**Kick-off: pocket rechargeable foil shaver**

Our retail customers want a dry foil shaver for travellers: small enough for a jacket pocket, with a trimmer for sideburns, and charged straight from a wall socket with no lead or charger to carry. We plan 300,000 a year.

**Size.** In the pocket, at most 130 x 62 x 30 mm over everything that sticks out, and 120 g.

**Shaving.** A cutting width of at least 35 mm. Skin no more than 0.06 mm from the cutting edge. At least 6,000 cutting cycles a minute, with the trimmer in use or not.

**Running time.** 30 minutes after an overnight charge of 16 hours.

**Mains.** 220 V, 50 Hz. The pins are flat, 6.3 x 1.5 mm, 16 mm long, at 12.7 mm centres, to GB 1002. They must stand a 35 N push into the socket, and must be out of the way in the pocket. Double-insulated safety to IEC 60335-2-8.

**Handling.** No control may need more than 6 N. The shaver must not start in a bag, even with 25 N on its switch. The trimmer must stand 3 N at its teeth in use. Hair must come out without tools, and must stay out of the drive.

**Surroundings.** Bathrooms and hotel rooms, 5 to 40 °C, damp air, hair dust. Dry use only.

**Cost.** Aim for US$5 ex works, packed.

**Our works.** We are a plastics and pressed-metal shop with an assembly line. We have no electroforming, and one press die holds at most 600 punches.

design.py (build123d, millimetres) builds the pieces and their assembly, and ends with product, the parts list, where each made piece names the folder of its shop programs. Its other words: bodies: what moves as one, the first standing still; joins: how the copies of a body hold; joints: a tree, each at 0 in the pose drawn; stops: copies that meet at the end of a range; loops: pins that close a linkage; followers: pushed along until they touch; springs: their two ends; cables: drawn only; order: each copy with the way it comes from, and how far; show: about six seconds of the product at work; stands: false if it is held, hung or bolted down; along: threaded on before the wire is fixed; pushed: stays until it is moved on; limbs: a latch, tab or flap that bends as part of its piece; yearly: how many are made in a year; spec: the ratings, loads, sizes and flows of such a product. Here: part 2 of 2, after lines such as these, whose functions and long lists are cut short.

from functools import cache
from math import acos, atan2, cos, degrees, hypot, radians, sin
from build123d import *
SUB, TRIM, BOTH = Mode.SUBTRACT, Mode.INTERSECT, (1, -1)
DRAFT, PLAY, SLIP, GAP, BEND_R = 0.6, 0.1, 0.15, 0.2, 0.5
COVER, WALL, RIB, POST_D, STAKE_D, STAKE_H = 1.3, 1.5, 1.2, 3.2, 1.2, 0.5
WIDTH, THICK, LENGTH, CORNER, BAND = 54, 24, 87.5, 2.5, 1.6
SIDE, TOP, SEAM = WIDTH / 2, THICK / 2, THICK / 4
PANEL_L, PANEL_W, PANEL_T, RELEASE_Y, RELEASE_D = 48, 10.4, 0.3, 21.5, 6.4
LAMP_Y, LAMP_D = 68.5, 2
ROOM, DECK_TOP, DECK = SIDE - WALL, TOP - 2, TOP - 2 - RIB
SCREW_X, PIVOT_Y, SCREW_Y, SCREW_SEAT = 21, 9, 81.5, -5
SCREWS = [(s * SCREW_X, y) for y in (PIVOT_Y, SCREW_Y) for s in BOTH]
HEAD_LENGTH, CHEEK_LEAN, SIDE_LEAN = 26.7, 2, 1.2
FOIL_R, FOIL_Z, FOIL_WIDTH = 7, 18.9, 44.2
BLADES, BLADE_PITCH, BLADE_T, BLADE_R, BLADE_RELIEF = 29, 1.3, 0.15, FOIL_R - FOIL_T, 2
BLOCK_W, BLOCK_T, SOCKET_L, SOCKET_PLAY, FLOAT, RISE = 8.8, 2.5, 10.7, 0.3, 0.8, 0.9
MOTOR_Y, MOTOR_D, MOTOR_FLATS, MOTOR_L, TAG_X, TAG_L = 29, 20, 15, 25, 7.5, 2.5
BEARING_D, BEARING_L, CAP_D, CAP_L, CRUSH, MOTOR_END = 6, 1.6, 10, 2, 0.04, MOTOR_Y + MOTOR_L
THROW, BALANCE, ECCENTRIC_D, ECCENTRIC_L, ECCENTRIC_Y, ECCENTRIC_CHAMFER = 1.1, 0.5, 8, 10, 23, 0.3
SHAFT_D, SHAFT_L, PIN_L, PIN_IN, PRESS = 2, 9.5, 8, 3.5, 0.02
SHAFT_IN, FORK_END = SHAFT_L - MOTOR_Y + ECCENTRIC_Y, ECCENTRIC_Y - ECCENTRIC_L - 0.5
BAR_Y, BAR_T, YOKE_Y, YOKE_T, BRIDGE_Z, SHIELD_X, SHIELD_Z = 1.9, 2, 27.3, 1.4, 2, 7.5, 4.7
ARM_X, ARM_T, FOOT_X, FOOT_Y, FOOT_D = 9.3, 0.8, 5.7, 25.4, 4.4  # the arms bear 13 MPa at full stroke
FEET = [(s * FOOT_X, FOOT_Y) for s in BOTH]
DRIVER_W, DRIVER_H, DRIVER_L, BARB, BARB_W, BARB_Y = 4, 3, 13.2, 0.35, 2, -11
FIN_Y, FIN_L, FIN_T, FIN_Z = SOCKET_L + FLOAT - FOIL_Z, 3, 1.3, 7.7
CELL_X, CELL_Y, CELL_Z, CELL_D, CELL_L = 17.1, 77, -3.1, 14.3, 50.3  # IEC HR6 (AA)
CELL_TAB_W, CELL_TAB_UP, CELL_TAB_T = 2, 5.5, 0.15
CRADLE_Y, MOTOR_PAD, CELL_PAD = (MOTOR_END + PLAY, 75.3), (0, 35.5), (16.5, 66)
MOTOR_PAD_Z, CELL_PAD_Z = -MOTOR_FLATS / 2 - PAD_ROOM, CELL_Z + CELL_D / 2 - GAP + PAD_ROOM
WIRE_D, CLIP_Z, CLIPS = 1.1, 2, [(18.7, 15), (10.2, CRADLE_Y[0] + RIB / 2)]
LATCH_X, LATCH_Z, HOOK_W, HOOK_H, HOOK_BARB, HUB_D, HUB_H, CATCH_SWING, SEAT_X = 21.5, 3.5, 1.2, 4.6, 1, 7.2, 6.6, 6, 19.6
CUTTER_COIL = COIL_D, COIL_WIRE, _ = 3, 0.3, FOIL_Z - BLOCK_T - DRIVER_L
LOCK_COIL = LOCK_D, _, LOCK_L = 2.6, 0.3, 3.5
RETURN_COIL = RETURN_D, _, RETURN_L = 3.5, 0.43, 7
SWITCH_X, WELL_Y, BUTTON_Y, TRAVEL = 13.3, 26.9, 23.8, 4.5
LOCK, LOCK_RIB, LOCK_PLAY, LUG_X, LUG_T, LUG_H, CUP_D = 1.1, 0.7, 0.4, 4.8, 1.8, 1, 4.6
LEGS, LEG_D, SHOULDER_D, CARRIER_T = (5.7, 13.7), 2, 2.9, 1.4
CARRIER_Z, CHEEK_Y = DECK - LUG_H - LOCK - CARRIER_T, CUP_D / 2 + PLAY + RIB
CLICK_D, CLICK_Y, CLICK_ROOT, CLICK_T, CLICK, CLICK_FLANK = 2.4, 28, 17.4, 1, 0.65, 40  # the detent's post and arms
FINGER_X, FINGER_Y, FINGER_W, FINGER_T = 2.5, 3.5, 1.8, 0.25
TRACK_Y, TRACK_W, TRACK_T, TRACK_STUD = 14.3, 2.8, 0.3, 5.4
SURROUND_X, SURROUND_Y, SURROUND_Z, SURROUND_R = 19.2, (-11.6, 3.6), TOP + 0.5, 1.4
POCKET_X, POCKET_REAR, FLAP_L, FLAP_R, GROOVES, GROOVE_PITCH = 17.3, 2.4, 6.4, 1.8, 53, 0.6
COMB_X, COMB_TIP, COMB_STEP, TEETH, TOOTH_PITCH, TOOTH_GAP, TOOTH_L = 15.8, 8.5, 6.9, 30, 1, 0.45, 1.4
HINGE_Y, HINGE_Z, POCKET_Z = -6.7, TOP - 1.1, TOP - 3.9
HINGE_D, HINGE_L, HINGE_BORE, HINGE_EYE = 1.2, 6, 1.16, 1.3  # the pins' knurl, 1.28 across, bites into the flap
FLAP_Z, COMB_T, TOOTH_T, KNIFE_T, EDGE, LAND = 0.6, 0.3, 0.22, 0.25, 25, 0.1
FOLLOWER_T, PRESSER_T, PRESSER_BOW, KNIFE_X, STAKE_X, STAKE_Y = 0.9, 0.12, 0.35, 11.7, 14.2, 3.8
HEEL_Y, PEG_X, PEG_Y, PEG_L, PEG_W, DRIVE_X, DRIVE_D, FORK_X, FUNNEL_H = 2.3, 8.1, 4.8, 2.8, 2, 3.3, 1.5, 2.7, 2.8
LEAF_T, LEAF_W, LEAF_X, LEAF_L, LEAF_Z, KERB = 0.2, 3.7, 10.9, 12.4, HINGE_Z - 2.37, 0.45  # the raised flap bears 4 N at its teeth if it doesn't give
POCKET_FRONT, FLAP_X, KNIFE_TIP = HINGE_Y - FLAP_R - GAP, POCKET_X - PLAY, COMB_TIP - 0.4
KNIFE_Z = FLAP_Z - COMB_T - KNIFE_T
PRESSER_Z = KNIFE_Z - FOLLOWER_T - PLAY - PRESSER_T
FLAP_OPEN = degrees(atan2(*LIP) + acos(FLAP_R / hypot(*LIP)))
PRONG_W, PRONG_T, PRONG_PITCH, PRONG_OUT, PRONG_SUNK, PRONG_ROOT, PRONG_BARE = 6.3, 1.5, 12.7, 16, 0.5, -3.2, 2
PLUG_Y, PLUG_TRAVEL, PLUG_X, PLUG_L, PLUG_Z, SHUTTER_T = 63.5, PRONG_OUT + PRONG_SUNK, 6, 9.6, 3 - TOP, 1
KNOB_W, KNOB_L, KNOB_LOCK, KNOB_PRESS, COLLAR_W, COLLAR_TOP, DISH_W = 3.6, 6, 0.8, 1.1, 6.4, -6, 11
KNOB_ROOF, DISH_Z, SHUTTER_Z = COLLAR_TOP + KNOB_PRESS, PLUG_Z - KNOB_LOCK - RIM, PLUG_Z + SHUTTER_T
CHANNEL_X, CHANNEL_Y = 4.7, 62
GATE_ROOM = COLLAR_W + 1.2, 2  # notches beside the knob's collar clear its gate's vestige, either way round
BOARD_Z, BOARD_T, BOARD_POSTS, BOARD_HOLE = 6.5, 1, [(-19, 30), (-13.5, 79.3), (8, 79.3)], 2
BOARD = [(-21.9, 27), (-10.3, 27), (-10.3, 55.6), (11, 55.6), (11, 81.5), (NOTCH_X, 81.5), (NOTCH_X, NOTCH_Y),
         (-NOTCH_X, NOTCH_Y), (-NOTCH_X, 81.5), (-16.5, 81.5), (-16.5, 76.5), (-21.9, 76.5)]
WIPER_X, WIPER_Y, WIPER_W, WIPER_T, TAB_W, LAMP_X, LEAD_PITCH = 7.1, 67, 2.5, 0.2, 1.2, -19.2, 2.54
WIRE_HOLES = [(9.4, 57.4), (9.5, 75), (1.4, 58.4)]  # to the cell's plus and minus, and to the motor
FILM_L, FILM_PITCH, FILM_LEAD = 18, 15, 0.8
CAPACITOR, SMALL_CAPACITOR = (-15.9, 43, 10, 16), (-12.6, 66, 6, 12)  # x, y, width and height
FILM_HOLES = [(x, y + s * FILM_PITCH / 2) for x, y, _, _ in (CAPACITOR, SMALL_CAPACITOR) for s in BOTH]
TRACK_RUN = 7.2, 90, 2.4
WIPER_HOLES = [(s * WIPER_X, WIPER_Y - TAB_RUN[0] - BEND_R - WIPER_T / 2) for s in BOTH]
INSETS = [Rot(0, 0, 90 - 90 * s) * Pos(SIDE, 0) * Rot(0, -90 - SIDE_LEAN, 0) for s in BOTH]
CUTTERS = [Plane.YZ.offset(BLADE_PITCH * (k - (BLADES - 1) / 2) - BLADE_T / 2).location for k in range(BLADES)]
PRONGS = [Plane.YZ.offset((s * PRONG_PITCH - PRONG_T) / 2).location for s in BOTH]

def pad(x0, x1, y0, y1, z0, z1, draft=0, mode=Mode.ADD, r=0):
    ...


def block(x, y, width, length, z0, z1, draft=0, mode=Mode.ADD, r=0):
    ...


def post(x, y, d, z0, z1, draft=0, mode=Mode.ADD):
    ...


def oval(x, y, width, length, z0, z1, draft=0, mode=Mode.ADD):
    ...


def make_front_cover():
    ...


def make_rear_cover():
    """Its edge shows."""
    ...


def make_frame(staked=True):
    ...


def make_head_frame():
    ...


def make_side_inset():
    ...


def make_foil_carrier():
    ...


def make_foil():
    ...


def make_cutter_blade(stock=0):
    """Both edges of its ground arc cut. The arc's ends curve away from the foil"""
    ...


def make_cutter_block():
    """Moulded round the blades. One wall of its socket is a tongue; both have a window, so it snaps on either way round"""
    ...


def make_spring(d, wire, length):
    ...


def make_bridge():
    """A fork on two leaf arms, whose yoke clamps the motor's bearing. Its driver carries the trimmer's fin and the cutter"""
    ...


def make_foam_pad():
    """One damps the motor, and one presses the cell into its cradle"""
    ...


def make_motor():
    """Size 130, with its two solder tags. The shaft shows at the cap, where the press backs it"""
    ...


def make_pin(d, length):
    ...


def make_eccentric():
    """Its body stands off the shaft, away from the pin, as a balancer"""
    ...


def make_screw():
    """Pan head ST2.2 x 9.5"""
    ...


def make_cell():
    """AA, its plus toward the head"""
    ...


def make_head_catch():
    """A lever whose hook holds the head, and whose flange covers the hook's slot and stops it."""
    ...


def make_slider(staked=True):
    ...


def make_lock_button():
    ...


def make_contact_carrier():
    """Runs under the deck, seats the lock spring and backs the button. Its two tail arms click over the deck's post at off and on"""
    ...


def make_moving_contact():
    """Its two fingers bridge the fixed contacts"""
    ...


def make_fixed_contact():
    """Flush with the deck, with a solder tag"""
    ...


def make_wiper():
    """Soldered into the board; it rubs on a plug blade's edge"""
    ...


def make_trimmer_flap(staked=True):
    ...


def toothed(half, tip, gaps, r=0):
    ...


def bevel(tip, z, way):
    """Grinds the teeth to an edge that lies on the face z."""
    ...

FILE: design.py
def make_trimmer_comb():
    with BuildPart() as p:
        extrude(toothed(COMB_X, COMB_TIP, TEETH, 0.25), COMB_T)
        pad(-SIDE, SIDE, COMB_STEP, COMB_TIP, TOOTH_T, COMB_T, mode=SUB)  # the teeth are ground thinner
        bevel(COMB_TIP, 0, 1)
        for s in BOTH:
            post(s * STAKE_X, STAKE_Y, STAKE_D + PLAY, 0, COMB_T, mode=SUB)
            oval(s * PEG_X, PEG_Y, PEG_L + GAP, PEG_W + PLAY, 0, COMB_T, mode=SUB)
            oval(s * DRIVE_X, PEG_Y, DRIVE_D + 2 * (THROW + GAP), DRIVE_D + 2 * GAP, 0, COMB_T, mode=SUB)  # room for the follower's studs
    return p.part

def make_trimmer_blade():
    """Slides under the comb. The follower guides it, and its own slots stay clear of the pegs"""
    with BuildPart() as p:
        extrude(toothed(COMB_X - THROW - GAP, KNIFE_TIP, TEETH - 2), KNIFE_T)
        bevel(KNIFE_TIP, KNIFE_T, -1)
        for s in BOTH:
            pad(s * KNIFE_X, s * SIDE, 0, STAKE_Y + 1.4, 0, KNIFE_T, mode=SUB, r=0.5)  # room for the comb's stakes
            oval(s * PEG_X, PEG_Y, PEG_L + 2 * (THROW + GAP), PEG_W + 2 * GAP, 0, KNIFE_T, mode=SUB)
            post(s * DRIVE_X, PEG_Y, DRIVE_D, 0, KNIFE_T, mode=SUB)
    return p.part


def make_follower():
    """Runs on the flap's pegs. As the flap opens, its fork swings down over the bridge's fin; the funnel finds the fin wherever it has stopped"""
    tip, slot, drop = SURROUND_Y[0] + GAP - HINGE_Y, FIN_T / 2, -0.3
    with BuildPart() as p:
        with BuildSketch(Plane.XZ.offset(-tip)):
            Polygon((slot, drop), (slot, drop - 0.5), (FORK_X - 0.4, -FUNNEL_H), (FORK_X, -FUNNEL_H), (FORK_X, drop), align=None)
            mirror(about=Plane.YZ)
        extrude(amount=tip + 1.5)
        pad(-FORK_X, FORK_X, -2.4, -0.6, drop, drop - FOLLOWER_T)
        pad(-FORK_X, FORK_X, PLAY - FLAP_R, PEG_Y, 0, -FOLLOWER_T)
        pad(-KNIFE_X, KNIFE_X, HEEL_Y, PEG_Y + PEG_W, 0, -FOLLOWER_T, r=0.5)
        block(0, -0.5, 3, 2, 0, FLAP_Z - KNIFE_Z - SLIP)  # keeps it from tipping
        block(0, PEG_Y, WALL, 3, 0, -FOLLOWER_T - PLAY - PRESSER_BOW)  # bears on the blade spring
        for s in BOTH:
            oval(s * PEG_X, PEG_Y, PEG_L + 2 * (THROW + GAP), PEG_W + PLAY, 0, -FOLLOWER_T, mode=SUB)
            post(s * DRIVE_X, PEG_Y, DRIVE_D - 0.05, 0, FLAP_Z - KNIFE_Z - PLAY)
    return p.part


def make_blade_spring():
    """Presses follower and blade on to the comb with 1.5 N; its staked ends stop them from lifting"""
    with BuildPart() as p:
        oval(0, 0, 2 * PEG_X + 3.4, 3, 0, PRESSER_T)
        for s in BOTH:
            post(s * PEG_X, 0, STAKE_D + GAP, 0, PRESSER_T, mode=SUB)
    return p.part


def make_detent_spring():
    """Lies on its two ends under a nose of the flap"""
    with BuildPart() as p:
        block(0, 0, LEAF_L, LEAF_W, 0, LEAF_T, r=0.4)
    return p.part


def make_plug_blade():
    """6.3 x 1.5 to GB 1002"""
    with BuildPart() as p:
        with BuildSketch() as s:
            with Locations((PRONG_ROOT, 0)):
                Rectangle(LENGTH - PRONG_SUNK - PLUG_Y - PRONG_ROOT, PRONG_W, align=(Align.MIN, Align.CENTER))
            fillet(s.vertices().group_by(Axis.X)[0], 0.8)
            fillet(s.vertices().group_by(Axis.X)[-1], 2.5)
            Circle(1, mode=SUB)  # the carrier's plastic keys through it
        extrude(amount=PRONG_T)
    return p.part

def make_plug_carrier():
    """Moulded round the blades, whose upper edges stay bare for the wipers. It straddles the frame's channel"""
    parting, tip = -PRONG_W / 2, -PLUG_L / 2 - PRONG_OUT
    with BuildPart() as p:
        block(0, 0, 2 * PLUG_X, PLUG_L, parting, PLUG_Z, DRAFT)
        for s in BOTH:
            for z, draft in ((PRONG_BARE, DRAFT), (parting - RIB, 0)):
                block(s * PRONG_PITCH / 2, 0, PRONG_T + 2 * RIB, PLUG_L, parting, z, draft)
        block(0, 0, 2 * (CHANNEL_X + PLAY), 2 * PLUG_L, PRONG_BARE, SHUTTER_Z, DRAFT, SUB)
        block(0, 0, COLLAR_W, PLUG_L - GAP, SHUTTER_Z, KNOB_ROOF + RIB, DRAFT)  # arch over the knob
        with BuildSketch(Plane.YZ):  # shutter: it closes the knob's slot while the plug is out; its tip is ramped to pass the motor
            Polygon((0, SHUTTER_Z), (tip + 1.5, SHUTTER_Z), (tip, PLUG_Z + SHUTTER_T / 2), (tip, PLUG_Z), (0, PLUG_Z), align=None)
        extrude(amount=CHANNEL_X - PLAY, both=True)
        block(0, 0, COLLAR_W + 0.3, KNOB_L + 0.3, PLUG_Z, KNOB_ROOF, DRAFT, SUB)
        block(0, 0, *GATE_ROOM, PLUG_Z, SHUTTER_Z, DRAFT, SUB)
        post(0, 0, LOCK_D - 0.8, KNOB_ROOF, KNOB_ROOF - 0.8)
        with Locations(PRONGS):
            add(make_plug_blade(), mode=SUB)
    return p.part


def make_plug_knob():
    """Its collar springs into the rear cover's lock grooves; its chamfer leads it into the slot"""
    with BuildPart() as p:
        block(0, 0, COLLAR_W, KNOB_L, PLUG_Z - KNOB_LOCK, COLLAR_TOP, DRAFT)
        block(0, 0, KNOB_W, KNOB_L, PLUG_Z - KNOB_LOCK, PLAY - TOP, r=0.8)
        chamfer(p.edges().group_by(Axis.Z)[0], 0.4)
        post(0, 0, LOCK_D + GAP, COLLAR_TOP, KNOB_ROOF - LOCK_L, mode=SUB)
    return p.part


def make_board():
    """Its parts face the rear, so its x runs against the case's"""
    with BuildPart() as p:
        with BuildSketch() as s:
            Polygon(*[(-x, y) for x, y in BOARD[::-1]], align=None)
            fillet(s.vertices(), 1)
            for holes, d in ((BOARD_POSTS, BOARD_HOLE), (WIPER_HOLES, 1.5), (WIRE_HOLES + FILM_HOLES, 0.9)):
                with Locations([(-x, y) for x, y in holes]):
                    Circle(d / 2, mode=SUB)
        extrude(amount=BOARD_T)
    return p.part


def make_capacitor(width, height):
    """Hangs under the board, with its leads through it"""
    with BuildPart() as p:
        block(0, 0, width, FILM_L, -height, 0)
        for s in BOTH:
            post(0, s * FILM_PITCH / 2, FILM_LEAD, 0, BOARD_T + 0.8)
    return p.part


def make_charge_lamp():
    """A 2 mm tower LED, slid into its hole and soldered flat on the board. Only its tip is seen."""
    knee, lead = SIDE + LAMP_X, 0.5
    with BuildPart() as p:
        with BuildSketch():
            Polygon((0, 0), (0.15, 0.7), (0.5, LAMP_D / 2), (3.5, LAMP_D / 2), (3.5, 2), (6.5, 2), (6.5, 0), align=None)
        revolve(axis=Axis.X)
        for s in BOTH:
            block(knee - 1.5, s * LEAD_PITCH / 2, 3, lead, -lead / 2, lead / 2)
            block(knee, s * LEAD_PITCH / 2, lead, lead, -lead / 2, BOARD_Z)
            block(knee + lead, s * LEAD_PITCH / 2, 3 * lead, lead, BOARD_Z - lead, BOARD_Z)
    return p.part


def at(x=0, y=0, z=0):
    return [x, y, z + TOP]


if __name__ == "__main__":
    CASE, OUT, DOWN = Pos(at()), Plane.XZ.location, Rot(180, 0, 0)
    HEAD, SWITCH, TRIMMER, PLUG = CASE * OUT, Pos(at(SWITCH_X, BUTTON_Y)), Pos(at(0, HINGE_Y, HINGE_Z)), Pos(at(0, PLUG_Y))
    CUTTER, MOTOR, CRANK = HEAD * Pos(0, 0, FOIL_Z), Pos(at(0, MOTOR_Y)) * OUT, Pos(at(0, ECCENTRIC_Y, -BALANCE)) * OUT
    screw, inset, blade, catch, spring = make_screw(), make_side_inset(), make_cutter_blade(), make_head_catch(), make_spring(*RETURN_COIL)
    foam, lock_spring = make_foam_pad(), make_spring(*LOCK_COIL)
    track, pin, leaf, prong, wiper = make_fixed_contact(), make_pin(HINGE_D, HINGE_L), make_detent_spring(), make_plug_blade(), make_wiper()
    assembly = Compound(children=[
        CASE * make_frame(),  # Frame-1

        CASE * make_front_cover(),  # Front cover-1
        CASE * make_rear_cover(),  # Rear cover-1
        *[Pos(at(x, y, z)) * DOWN * screw for places, z in ((SCREWS, SCREW_SEAT), (FEET, -BRIDGE_Z)) for x, y in places],  # Screw
        HEAD * make_head_frame(),  # Head frame-1
        *[HEAD * place * inset for place in INSETS],  # Side inset
        HEAD * make_foil_carrier(),  # Foil carrier-1
        CUTTER * make_foil(),  # Foil-1
        CUTTER * make_cutter_block(),  # Cutter block-1
        *[CUTTER * place * blade for place in CUTTERS],  # Cutter blade
        HEAD * Pos(0, 0, DRIVER_L) * make_spring(*CUTTER_COIL),  # Cutter spring-1
        CASE * make_bridge(),  # Bridge-1
        MOTOR * make_motor(),  # Motor-1
        MOTOR * Pos(0, 0, -MOTOR_L - CAP_L) * make_pin(SHAFT_D, CAP_L + MOTOR_L + SHAFT_L),  # Motor shaft-1
        Pos(at(*MOTOR_PAD, MOTOR_PAD_Z)) * foam,  # Foam pad-1
        Pos(at(*CELL_PAD, CELL_PAD_Z)) * Rot(0, 0, 90) * DOWN * foam,  # Foam pad-2
        CRANK * make_eccentric(),  # Eccentric-1
        CRANK * Pos(0, BALANCE + THROW, ECCENTRIC_L - PIN_IN) * make_pin(SHAFT_D, PIN_L),  # Crank pin-1
        *[Pos(at(s * SCREW_X, PIVOT_Y)) * Rot(0, 90 - 90 * s, 0) * catch for s in BOTH],  # Head catch
        *[Pos(at(s * SEAT_X, RELEASE_Y)) * Rot(0, 90 * s, 0) * spring for s in BOTH],  # Return spring
        SWITCH * Pos(0, 0, DECK_TOP) * make_slider(),  # Slider-1
        SWITCH * Pos(0, 0, DECK) * make_lock_button(),  # Lock button-1
        SWITCH * Pos(0, 0, CARRIER_Z + CARRIER_T) * lock_spring,  # Lock spring-1
        SWITCH * Pos(0, 0, CARRIER_Z) * make_contact_carrier(),  # Contact carrier-1
        SWITCH * Pos(0, FINGER_Y, CARRIER_Z - FINGER_T) * Rot(0, 0, -90) * make_moving_contact(),  # Moving contact-1
        *[Pos(at(SWITCH_X + s * FINGER_X, TRACK_Y, DECK + TRACK_T)) * Rot(0, 0, -90) * DOWN * track for s in BOTH],  # Fixed contact
        TRIMMER * make_trimmer_flap(),  # Trimmer flap-1
        TRIMMER * Pos(0, 0, FLAP_Z - COMB_T) * make_trimmer_comb(),  # Trimmer comb-1
        TRIMMER * Pos(0, 0, KNIFE_Z) * make_trimmer_blade(),  # Trimmer blade-1
        TRIMMER * Pos(0, 0, KNIFE_Z) * make_follower(),  # Follower-1
        TRIMMER * Pos(0, PEG_Y, PRESSER_Z) * make_blade_spring(),  # Blade spring-1
        *[TRIMMER * Pos(s * SURROUND_X, 0, 0) * Rot(0, -90 * s, 0) * pin for s in BOTH],  # Hinge pin
        *[Pos(at(s * LEAF_X, HINGE_Y, LEAF_Z)) * leaf for s in BOTH],  # Detent spring
        PLUG * make_plug_carrier(),  # Plug carrier-1
        *[PLUG * place * prong for place in PRONGS],  # Plug blade
        PLUG * make_plug_knob(),  # Plug knob-1
        PLUG * Pos(0, 0, KNOB_ROOF - LOCK_L) * lock_spring,  # Lock spring-2
        Pos(at(0, 0, BOARD_Z + BOARD_T)) * Rot(0, 180, 0) * make_board(),  # Board-1
        *[Pos(at(x, WIPER_Y, BOARD_Z)) * Rot(0, 0, 90) * DOWN * wiper for x, _ in WIPER_HOLES],  # Wiper
        Pos(at(-SIDE, LAMP_Y)) * make_charge_lamp(),  # Charge lamp-1
        Pos(at(*CAPACITOR[:2], BOARD_Z)) * make_capacitor(*CAPACITOR[2:]),  # Capacitor-1
        Pos(at(*SMALL_CAPACITOR[:2], BOARD_Z)) * make_capacitor(*SMALL_CAPACITOR[2:]),  # Small capacitor-1
        Pos(at(CELL_X, CELL_Y, CELL_Z)) * OUT * make_cell(),  # Cell-1
    ])


def made(name, material, finish, **more):
    return {name: {"folder": name.lower().replace(" ", "_"), "material": material, "finish": finish, **more}}


def joint(name, kind, on, moves, place, axis, end=None, start=0, **more):
    return {"name": name, "type": kind, "on": on, "moves": moves, "at": at(*place), "axis": axis, **({"range": [start, end]} if end else {}), **more}


def put(*copies, way=None, **more):
    return {"put": list(copies), **({"from": way, "travel": 30} if way else {}), **more}


def wire(colour, *points):
    return {"d": WIRE_D, "finish": f"{colour} plastic", "through": [["case", at(*point)] for point in points]}


def clipped(clip, level):
    return [(CLIPS[clip][0], CLIPS[clip][1] - s * WALL, CLIP_Z + level * WIRE_D) for s in BOTH]


NAVY, SILVER, WHITE, BLACK, STEEL = "#1b2550 plastic", "#d4d8de paint", "white plastic", "black plastic", "stainless steel"
POM, SPRING, MOTOR_NAME = "acetal (POM)", "stainless spring steel 301", "DC motor 130 size 1.2 V 1.4 W 7400 rpm, stall torque 5 mN m"
X, LEFT, Y, TIP, Z, REAR = [1, 0, 0], [-1, 0, 0], [0, 1, 0], [0, -1, 0], [0, 0, 1], [0, 0, -1]
SIDES, CUTTER_BLADES = [(1, "right", 1), (2, "left", -1)], [f"Cutter blade-{k + 1}" for k in range(BLADES)]
RELEASED = {f"{side} release": CATCH_SWING for _, side, _ in SIDES}
TAGS = [(SWITCH_X + s * FINGER_X, TRACK_Y - TRACK_RUN[0] - BEND_R, DECK - BEND_R - TRACK_RUN[2]) for s in BOTH]
CELL_PLUS, CELL_MINUS = [[(CELL_X, y, CELL_Z + z) for z in (CELL_TAB_UP - 0.5, 2)] for y in (CELL_Y - CELL_L - CELL_TAB_T, CELL_Y + CELL_TAB_T)]
MOTOR_PLUS, MOTOR_MINUS = [(s * TAG_X, MOTOR_Y + MOTOR_L + TAG_L, 0) for s in BOTH]
product = {
    "name": "Pocket rechargeable foil shaver",
    "yearly": 300000,
    "pieces": {
        **made("Frame", "ABS V0", NAVY, set=True),
        **made("Front cover", "ABS V0", SILVER),
        **made("Rear cover", "ABS V0", SILVER),
        **made("Head frame", "ABS", SILVER),
        **made("Side inset", "ABS", NAVY),
        **made("Foil carrier", "ABS", SILVER),
        **made("Foil", SPRING, "gold", flexible=True),
        **made("Cutter block", "PA6-GF30", BLACK),
        **made("Cutter blade", "stainless steel 420", STEEL),
        **made("Cutter spring", SPRING, STEEL),
        **made("Bridge", POM, WHITE),
        **made("Foam pad", "foam", "black foam"),
        **made("Eccentric", "brass C360", "brass"),
        **made("Head catch", "ABS", NAVY),
        **made("Return spring", SPRING, STEEL),
        **made("Slider", "ABS", NAVY, set=True),
        **made("Lock button", "ABS", "#d8232f plastic"),
        **made("Lock spring", SPRING, STEEL),
        **made("Contact carrier", "PBT-GF30 V0", BLACK),
        **made("Moving contact", "phosphor bronze", "silver", flexible=True),
        **made("Fixed contact", "brass C260", "silver"),
        **made("Trimmer flap", "ABS", NAVY, set=True),
        **made("Trimmer comb", "stainless steel 420", STEEL),
        **made("Trimmer blade", "stainless steel 420", STEEL),
        **made("Follower", POM, WHITE),
        **made("Blade spring", SPRING, STEEL, flexible=True),
        **made("Detent spring", "spring steel", "nickel", flexible=True),
        **made("Plug carrier", "PBT-GF30 V0", BLACK),
        **made("Plug blade", "brass C260", "nickel"),
        **made("Plug knob", "ABS V0", NAVY),
        **made("Board", "FR4", "green"),
        **made("Wiper", "phosphor bronze", "tin", flexible=True),
        "Motor": {"bought": MOTOR_NAME, "finish": "zinc steel", "material": "steel", "grams": 16},
        "Motor shaft": {"bought": MOTOR_NAME, "finish": "steel", "material": "steel", "grams": 1},
        "Cell": {"bought": "NiMH cell AA 1.2 V 800 mAh with solder tabs", "finish": "green plastic", "material": "steel", "grams": 19},
        "Capacitor": {"bought": "film capacitor class X2 820 nF 275 V AC, 18 x 10 x 16, pitch 15", "finish": "#d8b020 plastic", "material": "epoxy", "grams": 4},
        "Small capacitor": {"bought": "film capacitor class X2 180 nF 275 V AC, 18 x 6 x 12, pitch 15", "finish": "#d8b020 plastic", "material": "epoxy", "grams": 2},
        "Charge lamp": {"bought": "LED 2 mm red 2 V 5 mA", "finish": "#5a1a1a plastic", "material": "epoxy", "grams": 0.2},
        "Hinge pin": {"bought": "half-length knurled pin 1.2 x 6", "finish": STEEL, "material": STEEL, "grams": 0.05},
        "Crank pin": {"bought": "ISO2338 2x8"},
        "Screw": {"bought": "TAPPING 2.2x9.5"},
    },
    "bodies": {
        "case": ["Frame-1"],
        "rotor": ["Motor shaft-1", "Eccentric-1", "Crank pin-1"],
        "bridge": ["Bridge-1", "Cutter spring-1"],
        "cutter": ["Cutter block-1", *CUTTER_BLADES],
        "head": ["Head frame-1", "Side inset-1", "Side inset-2", "Foil carrier-1", "Foil-1"],
        **{f"{side} catch": [f"Head catch-{k}"] for k, side, _ in SIDES},
        "slider": ["Slider-1", "Contact carrier-1", "Moving contact-1"],
        "button": ["Lock button-1"],
        "flap": ["Trimmer flap-1", "Trimmer comb-1", "Blade spring-1", "Hinge pin-1", "Hinge pin-2"],
        "knife": ["Trimmer blade-1", "Follower-1"],
        "plug": ["Plug carrier-1", "Plug blade-1", "Plug blade-2"],
        "knob": ["Plug knob-1"],
    },
    "joins": [
        ["Eccentric-1", "Motor shaft-1", "press"], ["Crank pin-1", "Eccentric-1", "press"], ["Cutter spring-1", "Bridge-1", "press"],
        ["Foil carrier-1", "Head frame-1", "snap"],
        ["Foil-1", "Foil carrier-1", "snap"],  # it hangs on six studs, kept on them by its own spring
        ["Foam pad-1", "Rear cover-1", "glue"], ["Foam pad-2", "Frame-1", "glue"], ["Charge lamp-1", "Board-1", "solder"],
        ["Capacitor-1", "Board-1", "solder"], ["Small capacitor-1", "Board-1", "solder"],
        ["Slider-1", "Moving contact-1", "stake"], ["Frame-1", "Board-1", "stake"],
        ["Trimmer flap-1", "Blade spring-1", "stake"], ["Trimmer flap-1", "Trimmer comb-1", "stake"],
        *[["Cutter block-1", blade, "overmould"] for blade in CUTTER_BLADES],
        *[join for k in (1, 2) for join in (
            [f"Side inset-{k}", "Head frame-1", "glue"], ["Frame-1", f"Fixed contact-{k}", "stake"], [f"Hinge pin-{k}", "Trimmer flap-1", "press"],
            ["Plug carrier-1", f"Plug blade-{k}", "overmould"], [f"Wiper-{k}", "Board-1", "solder"])],
    ],
    "joints": [
        joint("motor", "hinge", "case", "rotor", (0, MOTOR_Y), Y),
        joint("stroke", "slide", "case", "bridge", (0, 0), X, THROW, -THROW),
        joint("float", "slide", "bridge", "cutter", (0, -DRIVER_L), Y, FLOAT),  # with the head off it also rises to its barbs, and pulls off over them
        *[joint(f"{side} release", "hinge", "case", f"{side} catch", (s * SCREW_X, PIVOT_Y), [0, 0, s], CATCH_SWING) for _, side, s in SIDES],
        joint("head", "slide", "case", "head", (0, 0), TIP, HEAD_LENGTH, comes_out=True, after=RELEASED, holds_by=["Head catch-1", "Head frame-1"]),
        joint("switch", "slide", "case", "slider", (SWITCH_X, WELL_Y, DECK_TOP), TIP, TRAVEL, after={"lock": LOCK}, holds_by=["Contact carrier-1", "Frame-1"]),
        joint("lock", "slide", "slider", "button", (SWITCH_X, BUTTON_Y, TOP), REAR, LOCK),
        joint("trimmer", "hinge", "case", "flap", (0, HINGE_Y, HINGE_Z), X, FLAP_OPEN, holds_by=["Detent spring-1", "Trimmer flap-1"]),
        joint("trim", "slide", "flap", "knife", (0, HINGE_Y + PEG_Y, HINGE_Z), X, THROW, -THROW),
        joint("plug", "slide", "case", "plug", (0, PLUG_Y), Y, PLUG_TRAVEL, after={"unlock": KNOB_PRESS}, holds_by=["Plug knob-1", "Rear cover-1"]),
        joint("unlock", "slide", "plug", "knob", (0, PLUG_Y, PLUG_Z), Z, KNOB_PRESS),
    ],
    "loops": [
        {"between": ["bridge", "rotor"], "type": "slot", "at": at(0, FORK_END - 2, THROW), "axis": Y, "along": Z},
        # The yoke is screwed fast, and the arms bend in an S
        *[{"between": [f"{side} arm", "case"], "type": "slot", "at": at(s * FOOT_X, YOKE_Y), "axis": Z, "along": Y} for _, side, s in SIDES],
    ],

    "limbs": [
        *[{"name": f"{side} arm", "of": "Bridge-1", "box": [[(s - 1) * ARM_X, FORK_END + PLAY, -SEAM], [(s + 1) * ARM_X, MOTOR_Y, SEAM]],
           "at": at(s * FOOT_X, FORK_END - 3.5), "axis": Z, "range": [-3.6, 3.6]} for _, side, s in SIDES],
        {"name": "tongue", "of": "Cutter block-1", "box": [[-DRIVER_W, -DRIVER_H, -SOCKET_L - 1], [DRIVER_W, -1, -BLOCK_T - PLAY]],
         "at": at(0, BLOCK_T + PLAY - FOIL_Z, -(DRIVER_H + RIB) / 2), "axis": LEFT, "range": [0, 4]},
        *[{"name": f"{side} detent", "of": "Contact carrier-1", "box": [[2 * s - 2, CLICK_ROOT, -1], [2 * s + 2, CLICK_Y + TRAVEL, 2]],
           "at": at(SWITCH_X + s * ((CLICK_D + CLICK_T) / 2 + GAP), BUTTON_Y + CLICK_ROOT, CARRIER_Z + CARRIER_T / 2), "axis": [0, 0, -s], "range": [0, 4]} for _, side, s in SIDES],
    ],
    "followers": [{"joint": "trim", "between": ["Follower-1", "Bridge-1"], "pushed": True},  # only while the flap is raised
                  *[{"joint": f"{side} detent", "between": [f"{side} detent", "Frame-1"], "toward": -1} for _, side, _ in SIDES]],
    "stops": [{"joint": name, "at": end, "between": pair} for name, ends, *pair in [
        ("float", [0], "Cutter blade-15", "Foil-1"), ("float", [FLOAT], "Cutter block-1", "Bridge-1"), ("head", [0], "Head frame-1", "Frame-1"),
        *[(f"{side} release", [0, CATCH_SWING], f"Head catch-{k}", "Frame-1") for k, side, _ in SIDES],
        ("switch", [0, TRAVEL], "Slider-1", "Frame-1"), ("lock", [0], "Lock button-1", "Frame-1"), ("lock", [LOCK], "Lock button-1", "Contact carrier-1"),
        ("trimmer", [0, FLAP_OPEN], "Trimmer flap-1", "Frame-1"), ("plug", [0, PLUG_TRAVEL], "Plug knob-1", "Rear cover-1"),
        ("unlock", [0], "Plug knob-1", "Rear cover-1"), ("unlock", [KNOB_PRESS], "Plug knob-1", "Plug carrier-1")] for end in ends],
    # Detent springs, blade spring and contact fingers are drawn a few tenths into what they press on
    "springs": [{"copy": copy, "from": [first, at(*start)], "to": [second, at(*end)]} for copy, first, start, second, end in [
        ("Cutter spring-1", "bridge", (0, -DRIVER_L), "cutter", (0, BLOCK_T - FOIL_Z)),
        ("Lock spring-1", "slider", (SWITCH_X, BUTTON_Y, CARRIER_Z + CARRIER_T), "button", (SWITCH_X, BUTTON_Y, CARRIER_Z + CARRIER_T + LOCK_L)),
        *[(f"Return spring-{k}", "case", (s * SEAT_X, RELEASE_Y), f"{side} catch", (s * (SEAT_X + RETURN_L), RELEASE_Y)) for k, side, s in SIDES],
        ("Lock spring-2", "knob", (0, PLUG_Y, KNOB_ROOF - LOCK_L), "plug", (0, PLUG_Y, KNOB_ROOF))]],
    "cables": [
        wire("red", CELL_PLUS[0], (17.1, 24, 3), (17.1, 18.8, 3.8), *clipped(0, 2)[::-1], (17, 11, 4.4), TAGS[0]),
        wire("red", TAGS[1], (14, 10, 4), *clipped(0, 1), (16, 19, 2.7), (10.7, 26.5, 1.5), (10.6, 50, 1.4), *clipped(1, 1), (9, 57.2, 1.5), MOTOR_PLUS),
        wire("black", MOTOR_MINUS, (-6.8, 57.5, 1.5), (-5, 57.5, 2.8), (0.5, 57.8, 2.8), (*WIRE_HOLES[2], BOARD_Z)),
        wire("black", (*WIRE_HOLES[1], BOARD_Z), (10, 76.5, 4), (13, 78.5, 1), (16.2, 78.3, -0.6), CELL_MINUS[1]),
        wire("red", (*WIRE_HOLES[0], BOARD_Z), *clipped(1, 2)[::-1], (11.3, 50, 2.6), (11.3, 27, 2.6), (15.5, 25.3, 0), CELL_PLUS[1]),
    ],
    "order": [
        put("Frame-1"), put("Fixed contact-1", "Fixed contact-2", way=REAR),
        *[put(f"{name}-1", way=REAR) for name in ("Lock button", "Lock spring", "Contact carrier", "Moving contact")], put("Slider-1", way=Z),
        put("Detent spring-1", "Detent spring-2", way=Z),
        {"group": "trimmer", "steps": [put("Trimmer flap-1"), *[put(f"{name}-1", way=REAR) for name in ("Trimmer comb", "Trimmer blade", "Follower", "Blade spring")]]},
        put("@trimmer", way=Z, turn={"at": at(0, HINGE_Y, HINGE_Z), "axis": X, "angle": 90}), put("Hinge pin-1", way=X), put("Hinge pin-2", way=LEFT),
        *[put(f"Head catch-{k}", way=REAR, turn={"at": at(s * (LATCH_X + 0.7), BAND / 2), "axis": [0, 0, s], "angle": 8}) for k, _, s in SIDES],
        put("Return spring-1", "Return spring-2", way=REAR),
        {"group": "charger", "steps": [put("Board-1"), put("Wiper-1", "Wiper-2", way=REAR), put("Capacitor-1", "Small capacitor-1", way=REAR)]},
        put("@charger", way=REAR), put("Charge lamp-1", path=[[1.8, 0, 0], [0, 0, -THICK]]),
        {"group": "drive", "steps": [put("Eccentric-1"), put("Crank pin-1", way=TIP), put("Motor-1", "Motor shaft-1", way=Y)]},
        put("@drive", way=REAR), put("Bridge-1", way=REAR), put("Screw-5", "Screw-6", way=REAR), put("Foam pad-2", way=REAR), put("Cell-1", way=REAR),
        # Plug carrier and cutter block are moulded round their blades, not pushed on to them
        {"group": "plug", "steps": [put("Plug blade-1", "Plug blade-2"), *[put(copy, way=REAR) for copy in ("Plug carrier-1", "Lock spring-2", "Plug knob-1")]]},
        put("@plug", path=[[0, -WALL, 0], [0, 0, -THICK]]), put("Front cover-1", way=Z),
        {"group": "back", "steps": [put("Rear cover-1"), put("Foam pad-1", way=Z)]},
        put("@back", way=REAR), put(*[f"Screw-{k + 1}" for k in range(len(SCREWS))], way=REAR),
        put("Cutter spring-1", way=TIP),
        {"group": "cutter", "steps": [put(*CUTTER_BLADES), put("Cutter block-1", way=Y)]},
        put("@cutter", path=[[0, 0, BARB - SOCKET_PLAY / 2], [0, -THICK, 0]], aside={"tongue": [0, 0, SOCKET_PLAY - 2 * BARB]}),
        {"group": "head", "steps": [put("Foil carrier-1"), put("Foil-1", way=TIP), put("Head frame-1", way=Y), put("Side inset-1", way=X), put("Side inset-2", way=LEFT)]},
        put("@head", way=TIP),  # its bars swing the catches aside on their pivots
    ],

    "show": [
        {"move": {"lock": LOCK}, "seconds": 0.2}, {"move": {"switch": TRAVEL}, "seconds": 0.4}, {"move": {"lock": LOCK_RIB, "trimmer": FLAP_OPEN}, "seconds": 0.6},
        {"move": {"motor": 720}, "seconds": 1.2, "steady": True},
        {"move": RELEASED, "seconds": 0.2}, {"move": {"head": HEAD_LENGTH}, "seconds": 0.6}, {"move": {"motor": 1440}, "seconds": 1.2, "steady": True},
        {"move": {"head": 0, "trimmer": 0}, "seconds": 0.6}, {"move": {"switch": 0, **dict.fromkeys(RELEASED, 0)}, "seconds": 0.3},
        {"move": {"lock": 0, "unlock": KNOB_PRESS}, "seconds": 0.2}, {"move": {"plug": PLUG_TRAVEL}, "seconds": 0.6}, {"move": {"unlock": 0}, "seconds": 0.1},
        {"light": True, "seconds": 0.6},
    ],
    "stands": False,
    "spec": {
        "size": [LENGTH + HEAD_LENGTH, WIDTH, None], "grams": 105, "volts": 220, "run_hours": 0.5,
        # Foil and trimmer drag 0.6 N each, and the arms add 1 N at full stroke; behind cell, fuse and switch the motor starts with 3.7 N mm
        "work": [{"drive": "motor", "by": "motor", "out": "stroke", "travel": 2 * THROW, "newtons": 2.2, "rated": 3.7}],
        "loads": [{"joint": "plug", "newtons": 40}, {"joint": "switch", "newtons": 30}, {"on": "Trimmer flap-1", "newtons": 30, "way": REAR}],
    },
}
